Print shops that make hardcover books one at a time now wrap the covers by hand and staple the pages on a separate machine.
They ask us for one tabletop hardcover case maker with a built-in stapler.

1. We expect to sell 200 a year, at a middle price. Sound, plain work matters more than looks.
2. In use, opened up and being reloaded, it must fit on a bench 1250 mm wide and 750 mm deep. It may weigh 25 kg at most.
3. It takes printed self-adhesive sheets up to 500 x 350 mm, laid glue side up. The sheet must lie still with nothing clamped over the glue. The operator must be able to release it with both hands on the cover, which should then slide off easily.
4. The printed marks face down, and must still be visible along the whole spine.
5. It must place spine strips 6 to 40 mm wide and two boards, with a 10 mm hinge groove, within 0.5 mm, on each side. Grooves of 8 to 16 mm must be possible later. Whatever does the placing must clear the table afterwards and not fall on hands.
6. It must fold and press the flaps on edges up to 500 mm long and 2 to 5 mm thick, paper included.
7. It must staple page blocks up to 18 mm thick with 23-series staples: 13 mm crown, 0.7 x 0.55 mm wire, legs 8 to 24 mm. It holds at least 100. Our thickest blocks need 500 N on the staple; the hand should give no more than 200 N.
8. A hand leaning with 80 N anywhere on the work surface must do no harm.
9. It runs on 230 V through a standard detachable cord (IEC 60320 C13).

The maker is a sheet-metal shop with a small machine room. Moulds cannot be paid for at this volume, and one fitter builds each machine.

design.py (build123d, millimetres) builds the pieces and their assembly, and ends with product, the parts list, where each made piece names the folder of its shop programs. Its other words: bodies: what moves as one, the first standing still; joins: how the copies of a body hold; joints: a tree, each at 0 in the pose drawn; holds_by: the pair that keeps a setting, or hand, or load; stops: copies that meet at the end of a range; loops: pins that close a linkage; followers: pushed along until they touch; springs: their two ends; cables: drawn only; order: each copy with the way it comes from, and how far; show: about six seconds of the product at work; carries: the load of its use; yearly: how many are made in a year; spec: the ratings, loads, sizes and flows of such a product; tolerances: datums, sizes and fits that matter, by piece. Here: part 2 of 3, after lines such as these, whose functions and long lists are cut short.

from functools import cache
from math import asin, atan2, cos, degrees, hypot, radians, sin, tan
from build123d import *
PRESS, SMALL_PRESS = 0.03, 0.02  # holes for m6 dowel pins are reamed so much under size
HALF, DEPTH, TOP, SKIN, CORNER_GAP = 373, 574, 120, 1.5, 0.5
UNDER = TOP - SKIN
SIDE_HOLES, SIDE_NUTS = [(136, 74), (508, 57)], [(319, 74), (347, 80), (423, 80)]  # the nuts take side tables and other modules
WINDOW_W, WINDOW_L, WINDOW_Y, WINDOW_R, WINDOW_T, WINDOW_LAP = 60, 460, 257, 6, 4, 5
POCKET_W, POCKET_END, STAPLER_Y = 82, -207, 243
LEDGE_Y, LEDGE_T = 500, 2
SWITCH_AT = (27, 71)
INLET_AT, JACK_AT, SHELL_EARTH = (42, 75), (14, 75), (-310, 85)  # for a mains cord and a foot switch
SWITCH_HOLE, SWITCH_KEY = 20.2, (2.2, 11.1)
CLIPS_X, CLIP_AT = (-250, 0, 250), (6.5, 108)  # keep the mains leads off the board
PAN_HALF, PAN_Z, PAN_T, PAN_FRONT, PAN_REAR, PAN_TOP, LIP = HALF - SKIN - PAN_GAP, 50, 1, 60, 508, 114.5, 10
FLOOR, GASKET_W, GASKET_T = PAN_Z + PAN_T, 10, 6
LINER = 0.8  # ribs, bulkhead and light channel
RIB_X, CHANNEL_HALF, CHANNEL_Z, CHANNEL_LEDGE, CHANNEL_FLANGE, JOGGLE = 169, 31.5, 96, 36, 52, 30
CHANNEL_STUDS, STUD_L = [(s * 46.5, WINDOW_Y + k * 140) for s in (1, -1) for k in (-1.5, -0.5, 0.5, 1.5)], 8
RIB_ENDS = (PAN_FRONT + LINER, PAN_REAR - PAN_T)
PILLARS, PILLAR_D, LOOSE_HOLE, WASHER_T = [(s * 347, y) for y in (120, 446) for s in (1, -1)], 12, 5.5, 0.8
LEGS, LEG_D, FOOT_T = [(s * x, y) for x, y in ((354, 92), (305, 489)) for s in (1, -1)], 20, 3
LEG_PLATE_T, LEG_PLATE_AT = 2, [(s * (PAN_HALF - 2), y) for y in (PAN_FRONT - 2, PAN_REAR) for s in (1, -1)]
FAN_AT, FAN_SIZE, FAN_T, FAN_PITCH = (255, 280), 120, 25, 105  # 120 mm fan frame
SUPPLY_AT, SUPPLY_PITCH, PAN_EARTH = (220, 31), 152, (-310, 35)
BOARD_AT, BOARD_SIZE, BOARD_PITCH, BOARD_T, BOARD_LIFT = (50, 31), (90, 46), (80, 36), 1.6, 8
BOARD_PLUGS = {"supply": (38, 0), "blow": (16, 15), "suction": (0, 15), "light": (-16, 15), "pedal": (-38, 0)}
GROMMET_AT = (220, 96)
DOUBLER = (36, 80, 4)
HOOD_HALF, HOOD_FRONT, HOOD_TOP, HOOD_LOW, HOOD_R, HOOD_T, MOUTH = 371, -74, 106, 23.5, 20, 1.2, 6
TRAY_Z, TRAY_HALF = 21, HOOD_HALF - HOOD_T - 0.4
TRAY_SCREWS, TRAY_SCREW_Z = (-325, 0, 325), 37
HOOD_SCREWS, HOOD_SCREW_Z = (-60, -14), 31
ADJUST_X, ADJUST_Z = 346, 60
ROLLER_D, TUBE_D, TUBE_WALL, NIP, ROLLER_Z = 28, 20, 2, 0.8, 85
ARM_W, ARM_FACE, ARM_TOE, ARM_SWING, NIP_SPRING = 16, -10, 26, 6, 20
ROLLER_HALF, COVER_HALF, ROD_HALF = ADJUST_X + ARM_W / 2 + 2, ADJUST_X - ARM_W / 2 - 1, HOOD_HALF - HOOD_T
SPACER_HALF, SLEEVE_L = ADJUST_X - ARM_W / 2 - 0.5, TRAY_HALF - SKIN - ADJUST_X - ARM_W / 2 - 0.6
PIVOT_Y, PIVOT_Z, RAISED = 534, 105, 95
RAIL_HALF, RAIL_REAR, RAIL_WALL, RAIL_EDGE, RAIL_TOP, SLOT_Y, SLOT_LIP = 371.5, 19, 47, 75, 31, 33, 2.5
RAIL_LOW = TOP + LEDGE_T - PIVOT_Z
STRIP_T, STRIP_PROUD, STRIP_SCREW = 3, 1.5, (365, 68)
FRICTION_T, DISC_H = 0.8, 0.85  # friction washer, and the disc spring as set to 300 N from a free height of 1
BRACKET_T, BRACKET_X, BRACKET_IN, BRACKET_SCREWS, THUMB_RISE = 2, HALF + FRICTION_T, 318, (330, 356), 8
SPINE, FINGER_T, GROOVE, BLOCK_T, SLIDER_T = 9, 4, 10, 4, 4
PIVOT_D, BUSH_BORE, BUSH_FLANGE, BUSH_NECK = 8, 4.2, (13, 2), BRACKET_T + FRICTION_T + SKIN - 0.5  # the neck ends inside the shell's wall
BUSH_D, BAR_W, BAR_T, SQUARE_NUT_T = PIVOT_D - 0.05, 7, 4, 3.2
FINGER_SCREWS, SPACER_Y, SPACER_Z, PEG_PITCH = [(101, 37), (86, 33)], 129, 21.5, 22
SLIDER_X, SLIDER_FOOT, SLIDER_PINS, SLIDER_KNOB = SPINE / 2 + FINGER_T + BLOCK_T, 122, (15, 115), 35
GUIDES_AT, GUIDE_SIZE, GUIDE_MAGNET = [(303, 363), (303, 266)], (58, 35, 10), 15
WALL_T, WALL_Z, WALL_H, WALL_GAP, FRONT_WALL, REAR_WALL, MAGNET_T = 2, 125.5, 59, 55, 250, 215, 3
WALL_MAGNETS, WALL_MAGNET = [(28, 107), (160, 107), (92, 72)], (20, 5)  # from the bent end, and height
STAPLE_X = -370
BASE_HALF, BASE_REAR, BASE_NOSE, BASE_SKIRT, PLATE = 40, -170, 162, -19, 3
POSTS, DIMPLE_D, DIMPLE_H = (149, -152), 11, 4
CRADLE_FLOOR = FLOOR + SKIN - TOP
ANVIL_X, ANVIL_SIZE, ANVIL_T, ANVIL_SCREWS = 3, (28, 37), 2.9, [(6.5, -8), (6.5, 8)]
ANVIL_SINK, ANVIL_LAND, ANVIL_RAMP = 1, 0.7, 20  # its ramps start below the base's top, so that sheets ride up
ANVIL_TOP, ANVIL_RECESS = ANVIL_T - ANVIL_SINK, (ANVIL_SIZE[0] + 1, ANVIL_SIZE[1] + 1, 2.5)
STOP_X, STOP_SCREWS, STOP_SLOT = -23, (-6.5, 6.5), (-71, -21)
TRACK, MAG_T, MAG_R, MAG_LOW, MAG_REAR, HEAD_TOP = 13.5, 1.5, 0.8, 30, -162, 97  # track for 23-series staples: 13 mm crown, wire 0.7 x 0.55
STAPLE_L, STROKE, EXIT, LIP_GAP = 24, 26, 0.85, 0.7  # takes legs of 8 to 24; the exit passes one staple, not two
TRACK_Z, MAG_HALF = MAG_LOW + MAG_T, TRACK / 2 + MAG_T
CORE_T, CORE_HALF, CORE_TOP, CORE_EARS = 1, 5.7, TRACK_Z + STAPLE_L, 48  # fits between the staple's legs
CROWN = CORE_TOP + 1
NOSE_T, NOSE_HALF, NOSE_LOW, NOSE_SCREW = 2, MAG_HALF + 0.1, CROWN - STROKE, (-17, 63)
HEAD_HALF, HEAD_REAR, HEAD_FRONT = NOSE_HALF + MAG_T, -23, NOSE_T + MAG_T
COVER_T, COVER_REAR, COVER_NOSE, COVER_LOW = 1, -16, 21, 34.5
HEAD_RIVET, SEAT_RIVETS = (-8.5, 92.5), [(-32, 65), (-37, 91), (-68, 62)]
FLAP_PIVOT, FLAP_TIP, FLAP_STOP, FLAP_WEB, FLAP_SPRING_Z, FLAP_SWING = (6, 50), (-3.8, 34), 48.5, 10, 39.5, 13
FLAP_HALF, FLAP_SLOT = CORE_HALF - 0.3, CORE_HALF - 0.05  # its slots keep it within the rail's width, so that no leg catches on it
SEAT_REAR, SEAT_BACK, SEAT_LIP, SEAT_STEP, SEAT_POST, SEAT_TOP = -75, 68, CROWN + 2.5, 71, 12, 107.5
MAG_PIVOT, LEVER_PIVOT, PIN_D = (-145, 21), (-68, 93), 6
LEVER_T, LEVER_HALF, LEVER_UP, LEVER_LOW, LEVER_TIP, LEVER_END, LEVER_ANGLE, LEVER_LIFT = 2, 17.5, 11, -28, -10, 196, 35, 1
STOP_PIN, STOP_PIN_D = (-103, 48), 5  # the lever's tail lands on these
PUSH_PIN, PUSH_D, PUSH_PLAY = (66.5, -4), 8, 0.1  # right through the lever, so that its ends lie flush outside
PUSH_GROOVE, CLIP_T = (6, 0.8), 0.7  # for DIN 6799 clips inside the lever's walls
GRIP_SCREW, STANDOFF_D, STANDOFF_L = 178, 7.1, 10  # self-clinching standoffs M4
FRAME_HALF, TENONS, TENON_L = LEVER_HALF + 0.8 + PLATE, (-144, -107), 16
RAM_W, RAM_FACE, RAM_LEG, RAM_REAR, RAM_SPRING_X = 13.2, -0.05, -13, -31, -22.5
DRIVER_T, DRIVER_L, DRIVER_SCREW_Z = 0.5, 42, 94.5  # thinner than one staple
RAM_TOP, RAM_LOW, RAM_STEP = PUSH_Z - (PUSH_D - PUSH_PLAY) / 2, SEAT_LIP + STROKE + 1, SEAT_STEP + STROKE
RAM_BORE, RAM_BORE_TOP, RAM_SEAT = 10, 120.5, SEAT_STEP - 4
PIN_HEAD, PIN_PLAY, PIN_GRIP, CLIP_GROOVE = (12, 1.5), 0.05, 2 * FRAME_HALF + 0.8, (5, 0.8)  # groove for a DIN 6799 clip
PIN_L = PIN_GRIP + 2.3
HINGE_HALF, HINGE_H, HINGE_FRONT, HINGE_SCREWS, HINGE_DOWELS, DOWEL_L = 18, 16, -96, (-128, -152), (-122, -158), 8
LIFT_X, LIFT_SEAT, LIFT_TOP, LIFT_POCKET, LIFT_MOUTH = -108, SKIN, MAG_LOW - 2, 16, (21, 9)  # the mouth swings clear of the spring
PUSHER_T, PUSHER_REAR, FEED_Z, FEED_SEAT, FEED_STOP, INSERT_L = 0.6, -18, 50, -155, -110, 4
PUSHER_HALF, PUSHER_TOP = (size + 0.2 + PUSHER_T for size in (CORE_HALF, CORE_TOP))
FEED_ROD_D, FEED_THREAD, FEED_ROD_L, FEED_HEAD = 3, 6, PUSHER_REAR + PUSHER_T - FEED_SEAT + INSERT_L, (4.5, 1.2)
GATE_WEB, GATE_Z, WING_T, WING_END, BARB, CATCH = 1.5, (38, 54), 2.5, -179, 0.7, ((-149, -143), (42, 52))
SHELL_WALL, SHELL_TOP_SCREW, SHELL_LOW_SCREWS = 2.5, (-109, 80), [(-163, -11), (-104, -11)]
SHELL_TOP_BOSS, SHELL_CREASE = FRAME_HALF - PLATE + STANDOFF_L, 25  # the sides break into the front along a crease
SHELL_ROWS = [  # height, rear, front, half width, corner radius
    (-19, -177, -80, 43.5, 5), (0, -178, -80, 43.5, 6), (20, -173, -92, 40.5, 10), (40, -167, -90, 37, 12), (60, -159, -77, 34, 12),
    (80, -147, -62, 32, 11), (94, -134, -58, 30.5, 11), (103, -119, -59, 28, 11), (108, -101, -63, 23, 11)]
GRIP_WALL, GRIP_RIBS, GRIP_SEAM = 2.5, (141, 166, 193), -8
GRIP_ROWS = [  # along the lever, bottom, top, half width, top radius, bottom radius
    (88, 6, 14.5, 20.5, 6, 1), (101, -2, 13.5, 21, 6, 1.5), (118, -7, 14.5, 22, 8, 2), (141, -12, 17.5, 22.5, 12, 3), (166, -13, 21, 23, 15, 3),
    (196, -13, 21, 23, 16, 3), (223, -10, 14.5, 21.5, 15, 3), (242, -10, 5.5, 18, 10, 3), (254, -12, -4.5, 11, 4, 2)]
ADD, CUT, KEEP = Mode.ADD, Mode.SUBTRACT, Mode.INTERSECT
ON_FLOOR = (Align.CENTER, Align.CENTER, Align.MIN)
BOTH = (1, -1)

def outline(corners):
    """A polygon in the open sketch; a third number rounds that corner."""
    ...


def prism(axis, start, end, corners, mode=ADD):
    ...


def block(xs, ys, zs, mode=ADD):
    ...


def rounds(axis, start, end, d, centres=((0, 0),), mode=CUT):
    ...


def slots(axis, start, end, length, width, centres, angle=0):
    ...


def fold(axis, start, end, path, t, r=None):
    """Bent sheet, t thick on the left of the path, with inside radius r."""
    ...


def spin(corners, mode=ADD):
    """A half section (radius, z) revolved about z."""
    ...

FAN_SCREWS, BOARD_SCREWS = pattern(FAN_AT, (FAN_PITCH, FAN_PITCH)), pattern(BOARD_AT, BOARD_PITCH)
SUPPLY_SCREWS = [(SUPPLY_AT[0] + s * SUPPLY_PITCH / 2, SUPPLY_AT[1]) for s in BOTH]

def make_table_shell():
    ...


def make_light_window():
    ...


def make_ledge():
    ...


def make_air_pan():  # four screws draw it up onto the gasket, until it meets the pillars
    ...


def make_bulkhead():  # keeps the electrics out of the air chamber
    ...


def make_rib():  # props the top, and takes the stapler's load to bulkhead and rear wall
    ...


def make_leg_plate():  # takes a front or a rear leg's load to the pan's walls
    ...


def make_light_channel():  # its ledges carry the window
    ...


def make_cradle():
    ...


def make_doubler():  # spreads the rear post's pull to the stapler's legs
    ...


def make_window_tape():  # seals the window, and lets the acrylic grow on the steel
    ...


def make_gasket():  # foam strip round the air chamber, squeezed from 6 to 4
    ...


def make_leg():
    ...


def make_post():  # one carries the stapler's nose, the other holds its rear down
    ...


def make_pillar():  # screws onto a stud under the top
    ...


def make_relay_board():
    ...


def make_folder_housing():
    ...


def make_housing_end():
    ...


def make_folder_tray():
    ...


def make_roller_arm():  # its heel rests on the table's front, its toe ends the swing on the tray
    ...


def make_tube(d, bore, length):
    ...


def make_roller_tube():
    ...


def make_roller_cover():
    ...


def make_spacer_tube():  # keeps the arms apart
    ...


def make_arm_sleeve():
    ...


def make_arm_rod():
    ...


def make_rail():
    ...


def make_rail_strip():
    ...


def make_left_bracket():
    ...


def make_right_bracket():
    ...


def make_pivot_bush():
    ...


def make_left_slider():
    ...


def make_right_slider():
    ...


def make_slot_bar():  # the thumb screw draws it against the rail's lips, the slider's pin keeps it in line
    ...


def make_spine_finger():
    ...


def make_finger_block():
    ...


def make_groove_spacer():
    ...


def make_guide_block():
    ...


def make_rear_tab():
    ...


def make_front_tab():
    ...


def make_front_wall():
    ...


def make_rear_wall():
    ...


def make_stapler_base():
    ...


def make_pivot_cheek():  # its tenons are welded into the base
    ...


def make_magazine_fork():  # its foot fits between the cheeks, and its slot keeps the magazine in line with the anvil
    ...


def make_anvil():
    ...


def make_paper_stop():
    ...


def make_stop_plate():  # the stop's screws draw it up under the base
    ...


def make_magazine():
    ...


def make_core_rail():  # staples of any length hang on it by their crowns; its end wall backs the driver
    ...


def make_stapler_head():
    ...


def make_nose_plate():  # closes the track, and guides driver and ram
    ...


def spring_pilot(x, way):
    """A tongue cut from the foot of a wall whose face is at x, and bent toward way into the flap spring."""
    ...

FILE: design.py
def make_nose_cover():
    half, bend = NOSE_HALF + COVER_T, 2 * COVER_T
    with BuildPart() as cover:
        fold("z", COVER_LOW, CROWN, [(COVER_REAR, -half), (COVER_NOSE, -half), (COVER_NOSE, half), (COVER_REAR, half)], COVER_T)
        block((COVER_NOSE - bend, COVER_NOSE), (-half, half), (CROWN - bend, CROWN), CUT)
        fold("y", bend - half, half - bend, [(COVER_NOSE, CROWN - bend), (COVER_NOSE, CROWN), (HEAD_FRONT + 0.5, CROWN)], COVER_T)
        block((7, 15), (-4, 4), (CROWN - COVER_T, CROWN), CUT)
        slots("y", -half, half, 13, 2, [(-10.5, 45)], 72)
        rounds("y", -half, half, 3.1, [FLAP_PIVOT])
        spring_pilot(COVER_NOSE - COVER_T, -1)
    return cover.part

def make_guide_flap():  # stands between the legs of a long staple against buckling, until the crown swings it aside
    (x, z), top = FLAP_TIP, FLAP_PIVOT[1] + 3.5
    crest = x + (NOSE_T - x) * (top - z) / (FLAP_STOP - z)
    with BuildPart() as flap:
        fold("z", z, top, [(x, -FLAP_HALF), (FLAP_WEB, -FLAP_HALF), (FLAP_WEB, FLAP_HALF), (x, FLAP_HALF)], COVER_T, MAG_R)
        prism("y", -FLAP_HALF, FLAP_HALF, [(x, z, 0.5), (3, z), (7, z + 2), (FLAP_WEB, z + 2), (FLAP_WEB, top), (crest, top)], KEEP)
        rounds("y", -FLAP_HALF, FLAP_HALF, 3.2, [FLAP_PIVOT])
        spring_pilot(FLAP_WEB, 1)
    return flap.part


def ram_corners():
    return [(RAM_LEG, RAM_LOW, 3.5), (RAM_FACE, RAM_LOW), (RAM_FACE, RAM_TOP, 1), (RAM_REAR, RAM_TOP, 1), (RAM_REAR, RAM_STEP, 4), (RAM_LEG, RAM_STEP, 3.5)]


def make_ram():  # runs between the nose plate and the seat's post, and lands on the seat's step
    x, z = HEAD_RIVET
    with BuildPart() as ram:
        prism("y", -RAM_W / 2, RAM_W / 2, ram_corners())
        slots("y", -RAM_W, RAM_W, STROKE + 4, 3.6, [(x, z + (STROKE + 1) / 2)], 90)  # its lower end is the upper stop
        block((RAM_FACE - DRIVER_T, 0), (-RAM_W, RAM_W), (RAM_LOW, CROWN + DRIVER_L), CUT)
        rounds("x", x, 0, 3, [(0, DRIVER_SCREW_Z)])
        rounds("z", RAM_STEP, RAM_BORE_TOP, RAM_BORE, [(RAM_SPRING_X, 0)])
    return ram.part


def make_driver():  # hardened strip, 50 HRC
    with BuildPart() as driver:
        block((RAM_FACE - DRIVER_T, RAM_FACE), (-RAM_W / 2, RAM_W / 2), (CROWN, CROWN + DRIVER_L))
        rounds("x", -1, 0, 3.4, [(0, DRIVER_SCREW_Z)])
    return driver.part


def make_spring_seat():  # roofs the track up to the driver, and its post backs the ram
    face, post, back = RAM_LEG - 0.5, RAM_REAR - 0.1, RAM_REAR - SEAT_POST
    with BuildPart() as seat:
        prism("y", -TRACK / 2, TRACK / 2, [(SEAT_REAR, CROWN + 2), (SEAT_REAR + 6, CROWN), (-LIP_GAP, CROWN), (-LIP_GAP, SEAT_LIP), (face, SEAT_LIP, 3.5),
                                           (face, SEAT_STEP, 3.5), (post, SEAT_STEP, 3.5), (post, SEAT_TOP, 1), (post - 4, SEAT_TOP, 1),
                                           (back, HEAD_TOP - 5, 5), (back, SEAT_BACK, 5.5), (SEAT_REAR, SEAT_BACK, 2)])
        rounds("y", -TRACK, TRACK, 3.2, [NOSE_SCREW, *SEAT_RIVETS])
        rounds("z", RAM_SEAT, SEAT_STEP, RAM_BORE, [(RAM_SPRING_X, 0)])
    return seat.part


def make_hinge_block():
    low = MAG_LOW - HINGE_H
    with BuildPart() as hinge:
        block((MAG_REAR, HINGE_FRONT), (-HINGE_HALF, HINGE_HALF), (low, MAG_LOW))
        rounds("y", -HINGE_HALF, HINGE_HALF, PIN_D, [MAG_PIVOT])
        for d, top in ((LIFT_POCKET, LIFT_TOP), (LIFT_MOUTH[0], low + LIFT_MOUTH[1])):
            rounds("z", low, top, d, [(LIFT_X, 0)])
        for d, depth, centres in ((3, 9, HINGE_SCREWS), (2.5, HINGE_H, HINGE_SCREWS), (3 - SMALL_PRESS, HINGE_H, HINGE_DOWELS)):
            rounds("z", MAG_LOW - depth, MAG_LOW, d, [(x, 0) for x in centres])
    return hinge.part


def make_pusher():  # rides on the core rail like a staple, and feeds the last one
    half, top, lug, foot = PUSHER_HALF, PUSHER_TOP, CORE_HALF - CORE_T - 0.5, FEED_Z - 6
    with BuildPart() as pusher:
        fold("x", PUSHER_REAR + 2 * PUSHER_T, -LIP_GAP, [(half, foot), (half, top), (-half, top), (-half, foot)], PUSHER_T)
        fold("y", -lug, lug, [(PUSHER_REAR + 3, top), (PUSHER_REAR, top), (PUSHER_REAR, foot)], PUSHER_T)
        rounds("x", PUSHER_REAR, PUSHER_REAR + PUSHER_T, FEED_ROD_D + 0.4, [(0, FEED_Z)])
    return pusher.part


def make_feed_rod():
    with BuildPart() as rod:
        Cylinder(FEED_ROD_D / 2, FEED_ROD_L, align=ON_FLOOR)
        rounds("z", FEED_ROD_L, FEED_ROD_L + FEED_HEAD[1], FEED_HEAD[0], mode=ADD)
    return rod.part


def make_feed_gate():  # a pinch on its wings lifts the barbs, and it comes out with rod, spring and pusher to load staples
    (low, high), ((catch, _), (sill, lintel)) = GATE_Z, CATCH
    boss, wing = CORE_HALF - CORE_T - 0.25, MAG_HALF + 0.25
    with BuildPart() as gate:
        block((MAG_REAR - GATE_WEB, MAG_REAR), (0, wing), GATE_Z)
        prism("y", 0, boss, [(MAG_REAR, low), (FEED_STOP, low + 4), (FEED_STOP, FEED_Z - 3.5), (FEED_SEAT, FEED_Z - 3.5), (FEED_SEAT, high), (MAG_REAR, high)])
        prism("y", wing, wing + WING_T, [(catch + 5, low, 2), (catch + 5, high, 2), (MAG_REAR - 3, high, 3),
                                         (WING_END, low + 5, 3), (WING_END, low - 6, 3), (MAG_REAR - 3, low, 3)])
        prism("z", sill + 0.25, lintel - 0.25, [(catch, wing), (catch, MAG_HALF - BARB), (catch + 1, MAG_HALF - BARB), (catch + 4, wing)])
        mirror(about=Plane.XZ)
        rounds("x", FEED_SEAT - INSERT_L - 1.5, FEED_SEAT, 4, [(0, FEED_Z)])
    return gate.part


def make_lever():
    angle, (x, z) = radians(LEVER_ANGLE + LEVER_LIFT), (a - b for a, b in zip(STOP_PIN, LEVER_PIVOT))
    tail = z * cos(angle) - x * sin(angle) + STOP_PIN_D / 2
    with BuildPart() as lever:
        fold("x", -57, LEVER_END, [(LEVER_HALF, LEVER_LOW), (LEVER_HALF, LEVER_UP), (-LEVER_HALF, LEVER_UP), (-LEVER_HALF, LEVER_LOW)], LEVER_T)
        prism("y", -LEVER_HALF, LEVER_HALF, [(-45, LEVER_LOW, 2), (91, LEVER_LOW, 5), (138, LEVER_TIP, 5), (LEVER_END, LEVER_TIP), (LEVER_END, LEVER_UP),
                                             (-5, LEVER_UP), (-5, LEVER_UP - 2 * LEVER_T), (-57, tail + 4, 2), (-57, tail, 1), (-50, tail, 2)], KEEP)
        rounds("y", -LEVER_HALF, LEVER_HALF, PIN_D)
        rounds("y", -LEVER_HALF, LEVER_HALF, PUSH_D, [PUSH_PIN])
        rounds("z", LEVER_UP - LEVER_T, LEVER_UP, STANDOFF_D, [(GRIP_SCREW, 0)])
    return lever.part


def make_push_pin():
    r, root, wall = (PUSH_D - PUSH_PLAY) / 2, PUSH_GROOVE[0] / 2, LEVER_HALF - LEVER_T
    half = [(0, LEVER_HALF), (r - 0.3, LEVER_HALF), (r, LEVER_HALF - 0.3), (r, wall), (root, wall), (root, wall - PUSH_GROOVE[1]), (r, wall - PUSH_GROOVE[1])]
    with BuildPart() as pin:
        spin(half + [(x, -z) for x, z in half[::-1]])
    return pin.part


def grip_body(rows, inset):
    with BuildPart() as body:
        for x, low, top, half, top_r, low_r in rows:
            w, low, top, top_r, low_r = half - inset, low + inset, top - inset, top_r - inset, max(low_r - inset, 1)
            with BuildSketch(Plane.YZ.offset(x)):
                outline([(-w, low, low_r), (w, low, low_r), (w, top, top_r), (-w, top, top_r)])
        loft()
    return body.part


def make_grip():
    half, seat = LEVER_HALF + 0.3, LEVER_UP - 20
    with BuildPart() as grip:
        add(grip_body(GRIP_ROWS, 0))
        with BuildPart(mode=CUT):  # hollow, but for the ribs that lie on the lever
            add(grip_body(GRIP_ROWS[2:-1], GRIP_WALL))
            for x in GRIP_RIBS:
                block((x - 1.5, x + 1.5), (-25, 25), (-16, 24), CUT)
            block((GRIP_SCREW - 8, GRIP_SCREW + 8), (-6, 6), (-16, 24), CUT)
        with BuildPart(mode=CUT):  # the seam above the underside
            block((GRIP_ROWS[2][0], GRIP_ROWS[-1][0] - 1), (-25, 25), (GRIP_SEAM, GRIP_SEAM + 0.8))
            add(grip_body(GRIP_ROWS, 0.6), mode=CUT)
        prism("x", 80, LEVER_END + 0.5, [(-half, LEVER_TIP - 0.3), (half, LEVER_TIP - 0.3), (half, LEVER_UP + 0.3, 4), (-half, LEVER_UP + 0.3, 4)], CUT)
        block((80, GRIP_RIBS[0]), (-half, half), (LEVER_LOW, 0), CUT)
        block((GRIP_SCREW - 8, LEVER_END + 1), (-6, 6), (LEVER_TIP - 1, LEVER_UP - STANDOFF_L))  # drawn up under the lever's standoff
        rounds("z", LEVER_LOW, LEVER_UP, 4.5, [(GRIP_SCREW, 0)])
        rounds("z", LEVER_LOW, seat, 8.6, [(GRIP_SCREW, 0)])
    return grip.part


def shell_body(inset):
    with BuildPart() as body:
        for k, (z, rear, front, half, r) in enumerate(SHELL_ROWS):
            with BuildSketch(Plane.XY.offset(z - inset * (1 if k in (0, len(SHELL_ROWS) - 1) else (k / 8) ** 3))):
                rear, front, half, r = rear + inset, front - inset, half - inset, r - inset
                side = [(rear, half, r), (front - r, half), (front, half - r * tan(radians(SHELL_CREASE)), 0.7 * r)]
                outline([(x, -y, *more) for x, y, *more in side] + side[::-1])
        loft()
    return body.part

@cache
def make_far_shell():
    opening = FRAME_HALF + 0.3
    with BuildPart() as shell:
        add(shell_body(0))
        add(shell_body(SHELL_WALL), mode=CUT)
        split(bisect_by=Plane.XZ, keep=Keep.BOTTOM)
        with BuildPart(mode=CUT):  # the seam beside the crown
            block((-200, -40), (16, 17), (5, 120))
            add(shell_body(0.8), mode=CUT)
        prism("y", -1, opening, [(-100, -20), (-40, -20), (-40, 130), (-100, 86)], CUT)
        block((BASE_REAR - 0.3, 0), (-1, BASE_HALF + 0.2), (BASE_SKIRT - 1, 0.3), CUT)
        prism("x", -190, -150, [(-1, 27), (26, 27, 6), (26, 62, 6), (-1, 62)], CUT)  # room for staples, and for two fingers at the feed gate
        for centres, inner in (([SHELL_TOP_SCREW], SHELL_TOP_BOSS), (SHELL_LOW_SCREWS, BASE_HALF)):
            seat = inner + SHELL_WALL
            rounds("y", inner, seat, 12, centres, ADD)
            rounds("y", inner, seat, 4.5, centres)
            rounds("y", seat, 50, 8.6, centres)
    return shell.part


def make_near_shell():
    return mirror(make_far_shell(), Plane.XZ)


def make_stapler_pin():
    r, rim, head, root, past = (PIN_D - PIN_PLAY) / 2, PIN_HEAD[0] / 2, -PIN_HEAD[1], CLIP_GROOVE[0] / 2, PIN_GRIP + CLIP_GROOVE[1]
    with BuildPart() as pin:
        spin([(0, head), (rim - 0.3, head), (rim, head + 0.3), (rim, 0), (r, 0), (r, PIN_GRIP), (root, PIN_GRIP), (root, past),
              (r, past), (r, PIN_L - 0.5), (r - 0.5, PIN_L), (0, PIN_L)])
    return pin.part


def make_spring(outer, wire, length):
    return make_tube(outer, outer - 2 * wire, length)


SPRINGS = {  # outside diameter, wire, fitted length
    "nip": (10, 1.2, NIP_SPRING), "lift": (15, 1.4, LIFT_TOP - LIFT_SEAT),
    "ram": (9.5, 1, RAM_BORE_TOP - RAM_SEAT), "feed": (5.5, 0.5, PUSHER_REAR - FEED_SEAT), "flap": (6.5, 0.5, COVER_NOSE - COVER_T - FLAP_WEB)}


# Bought parts
def make_screw(kind, d, length):
    head, height, key = {("button", 3): (5.7, 1.65, 2), ("button", 4): (7.6, 2.2, 2.5), ("pan", 3): (5.6, 2.4, 0), ("pan", 4): (8, 3.1, 0),
                         ("sunk", 3): (6.72, 0, 2), ("cap", 4): (7, 4, 3), ("cap", 5): (8.5, 5, 4), ("cap", 6): (10, 6, 5), ("thumb", 4): (16, 3.5, 0)}[kind, d]
    r = head / 2
    side = {"sunk": [(d / 2, d / 2 - r), (r, 0)], "button": [(d / 2, 0), (r, 0), (r, 0.15 * height), (0.75 * r, 0.7 * height), (0.42 * r, height)],
            "pan": [(d / 2, 0), (r, 0), (r, height, 0.6 * height)]}.get(kind, [(d / 2, 0), (r, 0), (r, height, 0.4)])
    with BuildPart() as screw:
        spin([(0, -length), (d / 2, -length), *side, (0, height)])
        with BuildSketch(Plane.XY.offset(height)):
            if key:
                RegularPolygon(key / 2, 6, major_radius=False)
            else:
                for angle in (0, 90):
                    Rectangle(1.1 * d, 0.25 * d, rotation=angle)
        if kind != "thumb":
            extrude(amount=-0.35 * d, mode=CUT)
    return screw.part


def make_nut(d, flats, height, sides=6):
    with BuildPart() as nut:
        with BuildSketch():
            RegularPolygon(flats / 2, sides, major_radius=False, rotation=45 * (sides == 4))
            Circle(d / 2, mode=CUT)
        extrude(amount=height)
    return nut.part


def make_turned(*corners):
    with BuildPart() as part:
        spin(corners)
    return part.part


def make_disc(d, height):
    return make_turned((0, 0), (d / 2, 0), (d / 2, height), (0, height))


def make_clinch_nut(d, shank, body):
    return make_turned((d / 2, -0.9), (shank / 2, -0.9), (shank / 2, 0), (body / 2, 0), (body / 2, 2), (d / 2, 2))


def make_rivet(grip):
    return make_turned((0, 1.8), (1.7, 1.3, 2), (2.6, 0), (1.5, 0), (1.5, -grip), (2.6, -grip), (1.7, -grip - 1.3, 2), (0, -grip - 1.8))


def make_clip(outside, groove):
    with BuildPart() as clip:
        add(make_tube(outside, groove, CLIP_T))
        block((0, outside), (-0.4 * groove, 0.4 * groove), (0, CLIP_T), CUT)
    return clip.part


def make_fan():
    with BuildPart() as fan:
        with BuildSketch():
            RectangleRounded(FAN_SIZE, FAN_SIZE, 6)
            Circle(58, mode=CUT)
            Circle(22)
            with GridLocations(FAN_PITCH, FAN_PITCH, 2, 2):
                Circle(2.25, mode=CUT)
        extrude(amount=FAN_T)
        for angle in (0, 90):
            Box(118, 5, 3, rotation=(0, 0, angle), align=ON_FLOOR)
        with Locations((0, 0, 14)), PolarLocations(38, 7):
            Box(36, 22, 1.5, rotation=(40, 0, 0))
    return fan.part


def make_supply():
    with BuildPart() as supply:
        Box(SUPPLY_PITCH + 10.5, 42.5, 2, align=ON_FLOOR)
        Box(SUPPLY_PITCH - 14, 42.5, 32, align=ON_FLOOR)
        rounds("z", 0, 2, 4.5, [(s * SUPPLY_PITCH / 2, 0) for s in BOTH])
    return supply.part


def make_switch():
    with BuildPart() as switch:
        spin([(0, -17), (10, -17), (10, 0), (11.5, 0), (11.5, 2, 1.5), (8.6, 2), (8.6, -7), (0, -7)])
        for s in BOTH:
            prism("x", -2, 2, [(s * 9.5, -SKIN), (s * 10.6, -SKIN), (s * 9.5, -9)])
        block((9, SWITCH_KEY[1] - 0.2), (-1, 1), (-9, 0))
        for y in (-3.5, 3.5):
            block((-2.4, 2.4), (y - 0.4, y + 0.4), (-25, -17))
    return switch.part


def make_rocker():
    with BuildPart() as rocker:
        Sphere(8.4)
        prism("x", -9, 9, [(-9, -3), (9, -3), (9, 6), (0, 3.5, 20), (-9, 3.2)], KEEP)
    return rocker.part


def make_inlet():  # IEC 60320 C14
    with BuildPart() as inlet:
        block((-15.2, 15.2), (-17.2, 17.2), (0, 2.5))
        block((-13.6, 13.6), (-15.7, 15.7), (-22, 0))
        prism("z", -14, 2.5, [(-12.2, -3), (12.2, -3), (12.2, 8.5), (7.5, 13.3), (-7.5, 13.3), (-12.2, 8.5)], CUT)
        for s in BOTH:
            prism("x", -4, 4, [(s * 15.2, -SKIN), (s * 16.3, -SKIN), (s * 15.2, -9)])
        for x, y in ((-7, 3), (0, 7), (7, 3)):
            block((x - 1, x + 1), (y - 2, y + 2), (-30, -1))
    return inlet.part


def make_ring_terminal():
    with BuildPart() as terminal:
        add(make_tube(8, 4.3, 0.8))
        block((3.5, 14), (-2, 2), (0, 0.8))
    return terminal.part


def make_cable_clip():
    with BuildPart() as clip:
        block((-8, 8), (0, 1.5), (-7, 7))
        block((-3, 3), (0, 9), (-4, 4))
        rounds("x", -3, 3, 5.5, [(CLIP_AT[0] - SKIN, 0)])
    return clip.part


def make_light_strip():
    with BuildPart() as strip:
        Box(10, WINDOW_L - 10, 0.5, align=ON_FLOOR)
        with GridLocations(1, 25, 1, 18):
            Box(5, 5, 2, align=ON_FLOOR)
    return strip.part


X, Y, Z = Vector(1, 0, 0), Vector(0, 1, 0), Vector(0, 0, 1)


def on(x, y, z, way=Z):
    """A place whose z axis points along way."""
    return Plane((x, y, z), z_dir=way).location


GUIDE = Pos(0, PIVOT_Y, PIVOT_Z) * Rot(-RAISED, 0, 0) * Rot(0, 0, 180)
STAPLER = Pos(STAPLE_X, STAPLER_Y, TOP)
LEVER = STAPLER * Pos(LEVER_PIVOT[0], 0, LEVER_PIVOT[1]) * Rot(0, -LEVER_ANGLE, 0)
SWITCH = Plane((HALF, *SWITCH_AT), x_dir=Y, z_dir=X).location
WALL_X = -HALF - WALL_MAGNET[1]
NIP_SEAT = HOOD_SCREWS[1] + ARM_FACE
NUT_Z = RAIL_TOP - SLOT_LIP - SQUARE_NUT_T
BOARD_Z = PAN_Z + BOARD_LIFT

if __name__ == "__main__":
    m3x8, m4x8, m4x12 = (make_screw("button", d, length) for d, length in ((3, 8), (4, 8), (4, 12)))
    pan8, pan12, pan16 = (make_screw("pan", 4, length) for length in (8, 12, 16))
    sunk, thumb = make_screw("sunk", 3, 6), make_screw("thumb", 4, 12)
    clinch, lock_nut, square_nut = make_clinch_nut(4, 5.4, 7.9), make_nut(4, 7, 5), make_nut(4, 7, SQUARE_NUT_T, 4)
    magnet, fan, rib, leg, stud, terminal = make_disc(15, MAGNET_T), make_fan(), make_rib(), make_leg(), make_disc(4, 10), make_ring_terminal()
    end, arm, bush, pin, clip = make_housing_end(), make_roller_arm(), make_pivot_bush(), make_stapler_pin(), make_clip(11, CLIP_GROOVE[0])
    finger, finger_block, spacer, guide_block = make_spine_finger(), make_finger_block(), make_groove_spacer(), make_guide_block()
    post, leg_plate, standoff = make_post(), make_leg_plate(), make_tube(STANDOFF_D, 4, STANDOFF_L)
    pillar, washer, weld_stud, rivet = make_pillar(), make_tube(9, 4.3, WASHER_T), make_disc(4, STUD_L), make_rivet(2 * MAG_HALF)
    earths = [(on(*PAN_EARTH, PAN_Z), PAN_T), (Plane((SHELL_EARTH[0], 0, SHELL_EARTH[1]), x_dir=-Z, z_dir=Y).location, SKIN)]
    spacers = [GUIDE * Plane((s * (SPINE / 2 + FINGER_T), SPACER_Y, SPACER_Z), x_dir=Y, z_dir=s * X).location for s in BOTH]
    assembly = Compound(children=[
        Location() * make_table_shell(),  # Table shell-1
        Pos(0, WINDOW_Y, TOP) * make_light_window(),  # Light window-1
        Pos(0, WINDOW_Y, UNDER) * make_window_tape(),  # Window tape-1
        Pos(0, LEDGE_Y, TOP) * make_ledge(),  # Ledge-1
        *[on(x, y, UNDER, -Z) * weld_stud for x, y in CHANNEL_STUDS + PILLARS],  # Weld stud
        Pos(0, WINDOW_Y, UNDER) * make_light_channel(),  # Light channel-1
        *[on(x, y, UNDER - LINER, -Z) * washer for x, y in CHANNEL_STUDS],  # Channel washer
        *[on(x, y, UNDER - LINER - WASHER_T, -Z) * lock_nut for x, y in CHANNEL_STUDS],  # Channel nut
        *[Pos(x, y, FLOOR) * pillar for x, y in PILLARS],  # Pillar
        Pos(0, WINDOW_Y, CHANNEL_Z + LINER) * make_light_strip(),  # LED strip-1
        Pos(0, 0, UNDER) * make_gasket(),  # Gasket-1
        Location() * make_air_pan(),  # Air pan-1
        Location() * make_bulkhead(),  # Bulkhead-1
        *[Pos(s * RIB_X, sum(RIB_ENDS) / 2, FLOOR) * Rot(0, 0, 90 - 90 * s) * rib for s in BOTH],  # Rib
        Pos(0, STAPLER_Y, 0) * make_cradle(),  # Cradle-1
        *[Pos(x, y, PAN_Z - LEG_PLATE_T / 2) * Rot(180 * (y > STAPLER_Y), 180 * (x > 0), 0) * leg_plate for x, y in LEG_PLATE_AT],  # Leg plate
        *[STAPLER * Pos(x, 0, CRADLE_FLOOR) * post for x in POSTS],  # Post
        Pos(STAPLE_X + POSTS[1], STAPLER_Y, FLOOR) * make_doubler(),  # Doubler-1
        *[on(STAPLE_X + x, STAPLER_Y, z, -Z) * pan12 for x, z in zip(POSTS, (PAN_Z, FLOOR - DOUBLER[2]))],  # Post screw
        *[on(s * (HALF - SKIN), y, z, -s * X) * clinch for s in BOTH for y, z in SIDE_NUTS],  # Clinch nut
        *[on(x, SKIN, TRAY_SCREW_Z, Y) * clinch for x in TRAY_SCREWS],  # Clinch nut
        *[on(x, y, PAN_Z, -Z) * clinch for x, y in SUPPLY_SCREWS],  # Clinch nut
        on(HALF, *SIDE_NUTS[0], X) * washer,  # Side washer-1
        on(HALF + WASHER_T, *SIDE_NUTS[0], X) * make_screw("cap", 4, 6),  # Side screw-1
        *[on(x, y, PAN_Z - LEG_PLATE_T, -Z) * washer for x, y in PILLARS],  # Pan washer
        *[on(x, y, PAN_Z - LEG_PLATE_T - WASHER_T, -Z) * pan12 for x, y in PILLARS],  # Pan screw
        *[Pos(x, y, FOOT_T) * leg for x, y in LEGS],  # Leg
        *[Pos(x, y, FOOT_T) * make_turned((0, 0), (0, -FOOT_T), (8.4, -FOOT_T), (10, 0)) for x, y in LEGS],  # Foot
        *[on(x, y, FLOOR) * pan12 for x, y in LEGS],  # Leg screw
        Pos(*FAN_AT, FLOOR) * fan,  # Suction fan-1
        on(*FAN_AT, FLOOR + 2 * FAN_T, -Z) * fan,  # Blow fan-1
        *[on(x, y, PAN_Z, -Z) * make_screw("cap", 4, 60) for x, y in FAN_SCREWS],  # Fan screw
        *[on(x, y, FLOOR + 2 * FAN_T) * lock_nut for x, y in FAN_SCREWS],  # Lock nut
        Pos(*SUPPLY_AT, FLOOR) * make_supply(),  # Power supply-1
        *[on(x, y, FLOOR + 2) * pan8 for x, y in SUPPLY_SCREWS],  # Supply screw
        *[Pos(x, y, PAN_Z) * make_tube(4.2, 3, BOARD_LIFT) for x, y in BOARD_SCREWS],  # Standoff
        Pos(*BOARD_AT, BOARD_Z) * make_relay_board(),  # Relay board-1
        *[on(x, y, BOARD_Z + BOARD_T) * m3x8 for x, y in BOARD_SCREWS],  # Board screw
        on(GROMMET_AT[0], PAN_FRONT, GROMMET_AT[1], Y) * make_turned((3, -2), (7, -2), (7, 0), (5, 0), (5, LINER), (6, LINER), (5, 3), (3, 3)),  # Grommet-1
        *[place * stud for place, t in earths],  # Earth stud
        *[place * Pos(0, 0, t) * terminal for place, t in earths],  # Earth terminal
        *[place * Pos(0, 0, t + 0.8) * lock_nut for place, t in earths],  # Lock nut
        *[Pos(x, SKIN, CLIP_AT[1]) * make_cable_clip() for x in CLIPS_X],  # Cable clip
        SWITCH * make_switch(),  # Switch-1
        SWITCH * make_rocker(),  # Switch rocker-1
        Plane((-HALF, *INLET_AT), x_dir=-Y, z_dir=-X).location * make_inlet(),  # Mains inlet-1
        on(-HALF, *JACK_AT, -X) * make_turned((0, -13), (3.25, -13), (3.25, -8), (4, -8), (4, 0), (5, 0), (5, 2), (2.8, 2), (2.8, -7), (0, -7)),  # Pedal socket-1
        on(SKIN - HALF, *JACK_AT, X) * make_nut(8, 13, 4),  # Socket nut-1
        Location() * make_folder_tray(),  # Folder tray-1
        *[on(s * (TRAY_HALF - SKIN), HOOD_SCREWS[0], HOOD_SCREW_Z, -s * X) * clinch for s in BOTH],  # Clinch nut
        *[on(x, -SKIN, TRAY_SCREW_Z, -Y) * make_screw("pan", 4, 6) for x in TRAY_SCREWS],  # Tray screw
        on(-ROD_HALF, HOOD_SCREWS[1], HOOD_SCREW_Z, X) * make_arm_rod(),  # Arm rod-1
        *[Pos(s * ADJUST_X, HOOD_SCREWS[1], HOOD_SCREW_Z) * arm for s in BOTH],  # Roller arm
        on(-SPACER_HALF, HOOD_SCREWS[1], HOOD_SCREW_Z, X) * make_spacer_tube(),  # Spacer tube-1
        *[on(s * (TRAY_HALF - SKIN - 0.1), HOOD_SCREWS[1], HOOD_SCREW_Z, -s * X) * make_arm_sleeve() for s in BOTH],  # Arm sleeve
        on(-ROLLER_HALF, -NIP - ROLLER_D / 2, ROLLER_Z, X) * make_roller_tube(),  # Roller tube-1
        on(-COVER_HALF, -NIP - ROLLER_D / 2, ROLLER_Z, X) * make_roller_cover(),  # Roller cover-1
        *[on(s * ADJUST_X, SKIN, ADJUST_Z, Y) * make_clinch_nut(5, 6.4, 8.7) for s in BOTH],  # Adjusting nut
        *[on(s * ADJUST_X, NIP_SEAT, ADJUST_Z, -Y) * make_spring(*SPRINGS["nip"]) for s in BOTH],  # Nip spring
        *[on(s * ADJUST_X, NIP_SEAT - NIP_SPRING, ADJUST_Z, -Y) * make_tube(10, 5.3, 1) for s in BOTH],  # Spring washer
        *[on(s * ADJUST_X, NIP_SEAT - NIP_SPRING - 1, ADJUST_Z, -Y) * make_screw("cap", 5, 60) for s in BOTH],  # Adjusting screw
        Location() * make_folder_housing(),  # Folder housing-1
        *[Pos(s * (HOOD_HALF - HOOD_T / 2), 0, 0) * end for s in BOTH],  # Housing end
        *[on(s * HOOD_HALF, y, HOOD_SCREW_Z, s * X) * m4x8 for s in BOTH for y in HOOD_SCREWS],  # Housing screw
        GUIDE * make_rail(),  # Rail-1
        GUIDE * make_rail_strip(),  # Rail strip-1
        *[GUIDE * on(s * STRIP_SCREW[0], STRIP_SCREW[1], RAIL_LOW - STRIP_PROUD, -Z) * sunk for s in BOTH],  # Strip screw
        GUIDE * make_left_bracket(),  # Left bracket-1
        GUIDE * make_right_bracket(),  # Right bracket-1
        *[GUIDE * on(s * x, SLOT_Y, RAIL_TOP + BRACKET_T) * m4x8 for s in BOTH for x in BRACKET_SCREWS],  # Bracket screw
        *[GUIDE * Pos(s * x, SLOT_Y, NUT_Z) * square_nut for s in BOTH for x in BRACKET_SCREWS],  # Square nut
        *[on(-s * (BRACKET_X + BRACKET_T - BUSH_NECK), PIVOT_Y, PIVOT_Z, -s * X) * bush for s in BOTH],  # Pivot bush
        *[on(-s * HALF, PIVOT_Y, PIVOT_Z, -s * X) * make_tube(16, 8.4, FRICTION_T) for s in BOTH],  # Friction washer
        *[on(-s * (BRACKET_X + BRACKET_T + BUSH_FLANGE[1]), PIVOT_Y, PIVOT_Z, -s * X) * make_screw("cap", 4, 16) for s in BOTH],  # Pivot screw
        *[on(-s * (HALF - SKIN), PIVOT_Y, PIVOT_Z, s * X) * make_turned((2.1, DISC_H - 0.6), (6, 0), (6, 0.6), (2.1, DISC_H)) for s in BOTH],  # Disc spring
        *[on(-s * (HALF - SKIN - DISC_H), PIVOT_Y, PIVOT_Z, s * X) * lock_nut for s in BOTH],  # Lock nut
        GUIDE * Pos(SLIDER_X, 0, 0) * make_left_slider(),  # Left slider-1

        GUIDE * Pos(-SLIDER_X, 0, 0) * make_right_slider(),  # Right slider-1
        *[GUIDE * Pos(s * (SLIDER_X + x), SLOT_Y, RAIL_TOP + SLIDER_T - 10) * make_disc(4, 10) for s in BOTH for x in SLIDER_PINS],  # Slider pin
        *[GUIDE * Pos(s * (SLIDER_X + SLIDER_KNOB), SLOT_Y, RAIL_TOP + SLIDER_T) * thumb for s in BOTH],  # Thumb screw
        *[GUIDE * Pos(s * SLIDER_X, SLOT_Y, RAIL_TOP - SLOT_LIP) * Rot(0, 0, 90 - 90 * s) * make_slot_bar() for s in BOTH],  # Slot bar
        *[GUIDE * Pos(s * (SLIDER_X - BLOCK_T / 2), 0, 0) * finger_block for s in BOTH],  # Finger block
        *[GUIDE * Pos(s * (SPINE + FINGER_T) / 2, 0, 0) * finger for s in BOTH],  # Spine finger
        *[GUIDE * on(s * (SLIDER_X + SLIDER_T), y, z, s * X) * m4x12 for s in BOTH for y, z in FINGER_SCREWS],  # Finger screw
        *[place * spacer for place in spacers],  # Groove spacer
        *[place * make_disc(6, MAGNET_T) for place in spacers],  # Spacer magnet
        *[Pos(x, y, TOP) * guide_block for x, y in GUIDES_AT],  # Guide block
        Pos(*GUIDES_AT[0], TOP) * make_rear_tab(),  # Rear tab-1
        Pos(*GUIDES_AT[1], TOP) * make_front_tab(),  # Front tab-1
        *[Pos(x + s * GUIDE_MAGNET, y + GUIDE_SIZE[1] / 2, TOP) * magnet for x, y in GUIDES_AT for s in BOTH],  # Guide magnet
        Pos(WALL_X, STAPLER_Y - WALL_GAP, WALL_Z) * make_front_wall(),  # Front wall-1
        Pos(WALL_X, STAPLER_Y + WALL_GAP, WALL_Z) * make_rear_wall(),  # Rear wall-1
        *[on(WALL_X, STAPLER_Y - s * (WALL_GAP + y), z, X) * make_disc(*WALL_MAGNET) for s in BOTH for y, z in WALL_MAGNETS],  # Wall magnet
        STAPLER * make_stapler_base(),  # Stapler base-1
        *[STAPLER * on(x, 0, -DIMPLE_H) * pan12 for x in POSTS],  # Post screw
        *[STAPLER * on(x, s * (BASE_HALF - PLATE), z, -s * Y) * clinch for s in BOTH for x, z in SHELL_LOW_SCREWS],  # Clinch nut
        *[STAPLER * Pos(0, y, 0) * make_pivot_cheek() for y in (FRAME_HALF - PLATE, -FRAME_HALF)],  # Pivot cheek
        *[STAPLER * on(SHELL_TOP_SCREW[0], s * (FRAME_HALF - PLATE), SHELL_TOP_SCREW[1], s * Y) * standoff for s in BOTH],  # Cheek standoff
        *[STAPLER * on(STOP_PIN[0], s * (FRAME_HALF + 2), STOP_PIN[1], -s * Y) * make_disc(STOP_PIN_D, 10) for s in BOTH],  # Stop pin
        STAPLER * make_magazine_fork(),  # Magazine fork-1
        STAPLER * on(LIFT_X, 0, LIFT_SEAT) * make_screw("cap", 6, 12),  # Fork screw-1
        STAPLER * on(LIFT_X, 0, -PLATE, -Z) * make_nut(6, 10, 7),  # Fork nut-1
        STAPLER * Pos(0, 0, -ANVIL_SINK) * make_anvil(),  # Anvil-1
        *[STAPLER * on(x, y, ANVIL_TOP) * sunk for x, y in ANVIL_SCREWS],  # Anvil screw
        STAPLER * Pos(STOP_X, 0, 0) * make_paper_stop(),  # Paper stop-1
        *[STAPLER * on(STOP_X, y, SKIN) * m3x8 for y in STOP_SCREWS],  # Stop screw
        STAPLER * Pos(STOP_X, 0, 0) * make_stop_plate(),  # Stop plate-1
        STAPLER * make_magazine(),  # Magazine-1
        STAPLER * make_core_rail(),  # Core rail-1
        STAPLER * make_hinge_block(),  # Hinge block-1
        *[STAPLER * on(x, 0, TRACK_Z - DOWEL_L) * make_disc(3, DOWEL_L) for x in HINGE_DOWELS],  # Hinge dowel
        *[STAPLER * on(x, 0, TRACK_Z + CORE_T) * m3x8 for x in HINGE_SCREWS],  # Magazine screw
        STAPLER * make_stapler_head(),  # Stapler head-1
        STAPLER * make_nose_plate(),  # Nose plate-1
        STAPLER * make_nose_cover(),  # Nose cover-1
        STAPLER * make_guide_flap(),  # Guide flap-1
        STAPLER * on(FLAP_PIVOT[0], -NOSE_HALF - COVER_T, FLAP_PIVOT[1], -Y) * make_rivet(2 * (NOSE_HALF + COVER_T)),  # Flap rivet-1
        STAPLER * on(FLAP_WEB, 0, FLAP_SPRING_Z, X) * make_spring(*SPRINGS["flap"]),  # Flap spring-1
        STAPLER * on(NOSE_SCREW[0], -HEAD_HALF, NOSE_SCREW[1], -Y) * make_screw("pan", 3, 25),  # Nose screw-1
        STAPLER * on(NOSE_SCREW[0], HEAD_HALF, NOSE_SCREW[1], Y) * make_turned((1.5, 0), (3, 0), (3, 3.9), (6, 3.9), (6, 6.9), (1.5, 6.9)),  # Nose nut-1
        STAPLER * make_spring_seat(),  # Spring seat-1
        STAPLER * on(HEAD_RIVET[0], -MAG_HALF, HEAD_RIVET[1], -Y) * rivet,  # Head rivet-1
        *[STAPLER * on(x, -MAG_HALF, z, -Y) * rivet for x, z in SEAT_RIVETS],  # Seat rivet
        STAPLER * make_ram(),  # Ram-1
        STAPLER * make_driver(),  # Driver-1
        STAPLER * on(RAM_FACE, 0, DRIVER_SCREW_Z, X) * make_screw("button", 3, 6),  # Driver screw-1
        STAPLER * Pos(RAM_SPRING_X, 0, RAM_SEAT) * make_spring(*SPRINGS["ram"]),  # Ram spring-1
        STAPLER * Pos(LIFT_X, 0, LIFT_SEAT) * make_spring(*SPRINGS["lift"]),  # Lift spring-1
        STAPLER * make_pusher(),  # Pusher-1
        STAPLER * on(FEED_SEAT - INSERT_L, 0, FEED_Z, X) * make_feed_rod(),  # Feed rod-1
        STAPLER * on(FEED_SEAT, 0, FEED_Z, X) * make_spring(*SPRINGS["feed"]),  # Feed spring-1
        STAPLER * make_feed_gate(),  # Feed gate-1
        STAPLER * on(FEED_SEAT, 0, FEED_Z, X) * make_turned((1.5, 0), (2, 0), (2, -INSERT_L), (1.5, -INSERT_L)),  # Gate insert-1
        LEVER * make_lever(),  # Lever-1
        LEVER * on(PUSH_PIN[0], 0, PUSH_PIN[1], Y) * make_push_pin(),  # Push pin-1
        *[LEVER * Plane((PUSH_PIN[0], s * (LEVER_HALF - LEVER_T - 0.05), PUSH_PIN[1]), x_dir=Z, z_dir=-s * Y).location * make_clip(12, PUSH_GROOVE[0]) for s in BOTH],  # Push clip
        LEVER * on(GRIP_SCREW, 0, LEVER_UP, -Z) * standoff,  # Lever standoff-1
        LEVER * make_grip(),  # Grip-1
        LEVER * on(GRIP_SCREW, 0, LEVER_UP - 20, -Z) * pan16,  # Grip screw-1
        *[STAPLER * on(x, -FRAME_HALF, z, Y) * pin for x, z in (MAG_PIVOT, LEVER_PIVOT)],  # Stapler pin
        *[STAPLER * on(x, PIN_GRIP - FRAME_HALF + 0.05, z, Y) * clip for x, z in (MAG_PIVOT, LEVER_PIVOT)],  # Clip
        STAPLER * make_near_shell(),  # Near shell-1
        STAPLER * make_far_shell(),  # Far shell-1
        *[STAPLER * on(SHELL_TOP_SCREW[0], s * (SHELL_TOP_BOSS + SHELL_WALL), SHELL_TOP_SCREW[1], s * Y) * pan8 for s in BOTH],  # Shell top screw
        *[STAPLER * on(x, s * (BASE_HALF + SHELL_WALL), z, s * Y) * pan8 for s in BOTH for x, z in SHELL_LOW_SCREWS],  # Shell screw
    ])


def point(place, x, y, z):
    return [round(v, 3) for v in (place * Pos(x, y, z)).position]


def copies(name, *numbers):
    return [f"{name}-{n}" for n in numbers]


def made(name, material, finish, **more):
    return {name: {"folder": name.lower().replace(" ", "_"), "material": material, "finish": finish, **more}}


def thread(d, start, end, male=False):
    return {"male": male, "d": d, "pitch": {3: 0.5, 4: 0.7}[d], "from": start, "to": end}


def put(names, way=None, travel=30):
    step = {"put": [names] if isinstance(names, str) else names}
    return {**step, "from": [round(v, 4) for v in way], "travel": travel} if way else step


def group(name, *steps):
    return {"group": name, "steps": list(steps)}


def wire(colour, *points):
    """A lead through points in the frame."""
    runs = [Vector(b) - Vector(a) for a, b in zip(points, points[1:])]
    ways = [(a + b).normalized() for a, b in zip(runs[:1] + runs, runs + runs[-1:])]
    return {"d": 2, "finish": f"{colour} plastic", "through": [["frame", list(p), list(w)] for p, w in zip(points, ways)]}


def plug(name, side, lift=0):
    return (BOARD_AT[0] + BOARD_PLUGS[name][0] + 1.25 * side, BOARD_AT[1] + BOARD_PLUGS[name][1], BOARD_Z + BOARD_T + lift)


def pair(name, *points):
    """Both leads from a plug on the relay board."""
    return [wire(colour, plug(name, s), plug(name, s, 20), *[(x + 1.25 * s, y, z + 1.1 * s) for x, y, z in points]) for s, colour in zip(BOTH, ("black", "red"))]


GREY, DARK, BLUE, BLACK, SLATE = "#cbc8ca paint", "#282c32 paint", "#6678a6 paint", "#161616 paint", "#34373c plastic"
DC01, S235, ALLOY = "steel DC01", "mild steel S235", "aluminium 6061-T6"
UP = Vector(point(GUIDE, *Z)) - GUIDE.position  # off the rail's top
ALONG_LEVER, OFF_LEVER = (Vector(point(LEVER, *v)) - LEVER.position for v in (X, Z))
FAN_LEAD = [(120, 42, 94), (200, 30, 96), *[(GROMMET_AT[0], PAN_FRONT + y, GROMMET_AT[1]) for y in (-15, -5, 15, 45)], (220, 170, 85)]
CLIPPED = [[(x, CLIP_AT[0], CLIP_AT[1] + z) for x in (CLIPS_X[0] - 30, *CLIPS_X, CLIPS_X[-1] + 30)] for z in (1.1, -1.1)]
INLET_TAB = [(30 - HALF, INLET_AT[0] + y, INLET_AT[1] + z) for y, z in ((-7, 3), (0, 7), (7, 3))]
SWITCH_TAB = [(HALF - 25, SWITCH_AT[0], SWITCH_AT[1] + z) for z in (3.5, -3.5)]
SUPPLY_IN, SUPPLY_OUT = (SUPPLY_AT[0] + s * (SUPPLY_PITCH / 2 - 7) for s in BOTH)
SLIDE_OUT = BRACKET_IN - SLIDER_X - SLIDER_FOOT
STOP_RANGE = [STOP_X - STOP_SLOT[1] + 1.5, STOP_X - STOP_SLOT[0] - 1.5]
FEED = PUSHER_REAR - FEED_STOP
ACCESSORIES = [("Guide block-1", copies("Guide magnet", 1, 2), ["Rear tab-1"], Z), ("Guide block-2", copies("Guide magnet", 3, 4), ["Front tab-1"], Z),
               ("Front wall-1", copies("Wall magnet", 1, 2, 3), [], -X), ("Rear wall-1", copies("Wall magnet", 4, 5, 6), [], -X)]
SWITCH_NAME = "round rocker switch 250 V 6 A, red, for a 20 mm hole"
FAN_NAME = "brushless fan 120 x 120 x 25, 24 V 20 W, 260 Pa"


def slider(k, side):
    return [f"{side} slider-1", *(f"{n}-{k}" for n in ("Thumb screw", "Finger block", "Spine finger", "Groove spacer", "Spacer magnet")),
            f"Slot bar-{k}", *copies("Slider pin", 2 * k - 1, 2 * k), *copies("Finger screw", 2 * k - 1, 2 * k)]


def slider_steps(k, side, out):
    return [group(f"spacer {k}", put(f"Groove spacer-{k}"), put(f"Spacer magnet-{k}", -out)),
            group(f"slider {k}", put(f"{side} slider-1"), put(copies("Slider pin", 2 * k - 1, 2 * k), UP), put(f"Finger block-{k}", -out),
                  put(f"Spine finger-{k}", -out), put(copies("Finger screw", 2 * k - 1, 2 * k), out), put(f"@spacer {k}", out, 8),
                  put(f"Slot bar-{k}", -UP), put(f"Thumb screw-{k}", UP)),
            put(f"@slider {k}", out, 400), put(copies("Square nut", 2 * k - 1), out, 60), put(copies("Square nut", 2 * k), out, 60),
            put(f"{side} bracket-1", UP, 60), put(copies("Bracket screw", 2 * k - 1, 2 * k), UP)]


product = {
    "name": "Tabletop hardcover case maker with stapler",
    "yearly": 200,
    "pieces": {  # mains cord, foot switch and staples come with it, and are not drawn
        **made("Table shell", DC01, GREY), **made("Air pan", DC01, GREY), **made("Bulkhead", DC01, GREY), **made("Rib", DC01, GREY),
        **made("Cradle", S235, GREY), **made("Leg plate", S235, GREY), **made("Doubler", S235, GREY), **made("Pillar", ALLOY, "aluminium"),
        **made("Light channel", DC01, "white paint"), **made("Light window", "acrylic", "#e2e0e6 plastic"),
        **made("Ledge", "aluminium 5052-H32", GREY), **made("Leg", ALLOY, "black anodised aluminium"), **made("Post", ALLOY, "aluminium"),
        **made("Relay board", "FR4", "green plastic"),
        **made("Folder housing", DC01, DARK), **made("Housing end", DC01, DARK), **made("Folder tray", DC01, GREY),
        **made("Roller arm", "acetal (POM)", "black plastic"), **made("Roller tube", S235, "zinc steel"),
        **made("Roller cover", "rubber EPDM", "black rubber"), **made("Arm rod", ALLOY, "aluminium"),
        **made("Spacer tube", ALLOY, "aluminium"), **made("Arm sleeve", ALLOY, "aluminium"),
        **made("Rail", "aluminium 6063-T6", "#d6d3d6 anodised aluminium"), **made("Rail strip", "aluminium 5052-H32", "#c6c4ca paint"),
        **made("Left bracket", DC01, BLUE), **made("Right bracket", DC01, BLUE), **made("Pivot bush", "phosphor bronze", "bronze"),
        **made("Left slider", S235, "#7d7478 paint"), **made("Right slider", S235, "#7d7478 paint"), **made("Spine finger", S235, "#7d7478 paint"),
        **made("Slot bar", S235, "zinc steel"), **made("Finger block", "PA12", SLATE), **made("Groove spacer", "PA12", SLATE), **made("Guide block", "PA12", SLATE),
        **made("Rear tab", DC01, BLUE), **made("Front tab", DC01, BLUE), **made("Front wall", DC01, DARK), **made("Rear wall", DC01, DARK),
        **made("Stapler base", S235, BLACK), **made("Pivot cheek", S235, BLACK), **made("Lever", S235, BLACK),
        **made("Magazine fork", DC01, "zinc steel"), **made("Anvil", "tool steel O1", "polished steel"), **made("Paper stop", DC01, "nickel"),
        **made("Stop plate", S235, "zinc steel"), **made("Magazine", DC01, "nickel"), **made("Core rail", DC01, "nickel"), **made("Guide flap", DC01, "nickel"),
        **made("Stapler head", DC01, "nickel"), **made("Nose plate", "wear steel 450 HB", "nickel"), **made("Nose cover", DC01, "nickel"),
        **made("Ram", "alloy steel 42CrMo4", "nickel"), **made("Driver", "spring steel", "steel"), **made("Spring seat", ALLOY, "#55565a anodised aluminium"),
        **made("Hinge block", ALLOY, "aluminium"), **made("Pusher", "stainless steel 304", "stainless steel"),
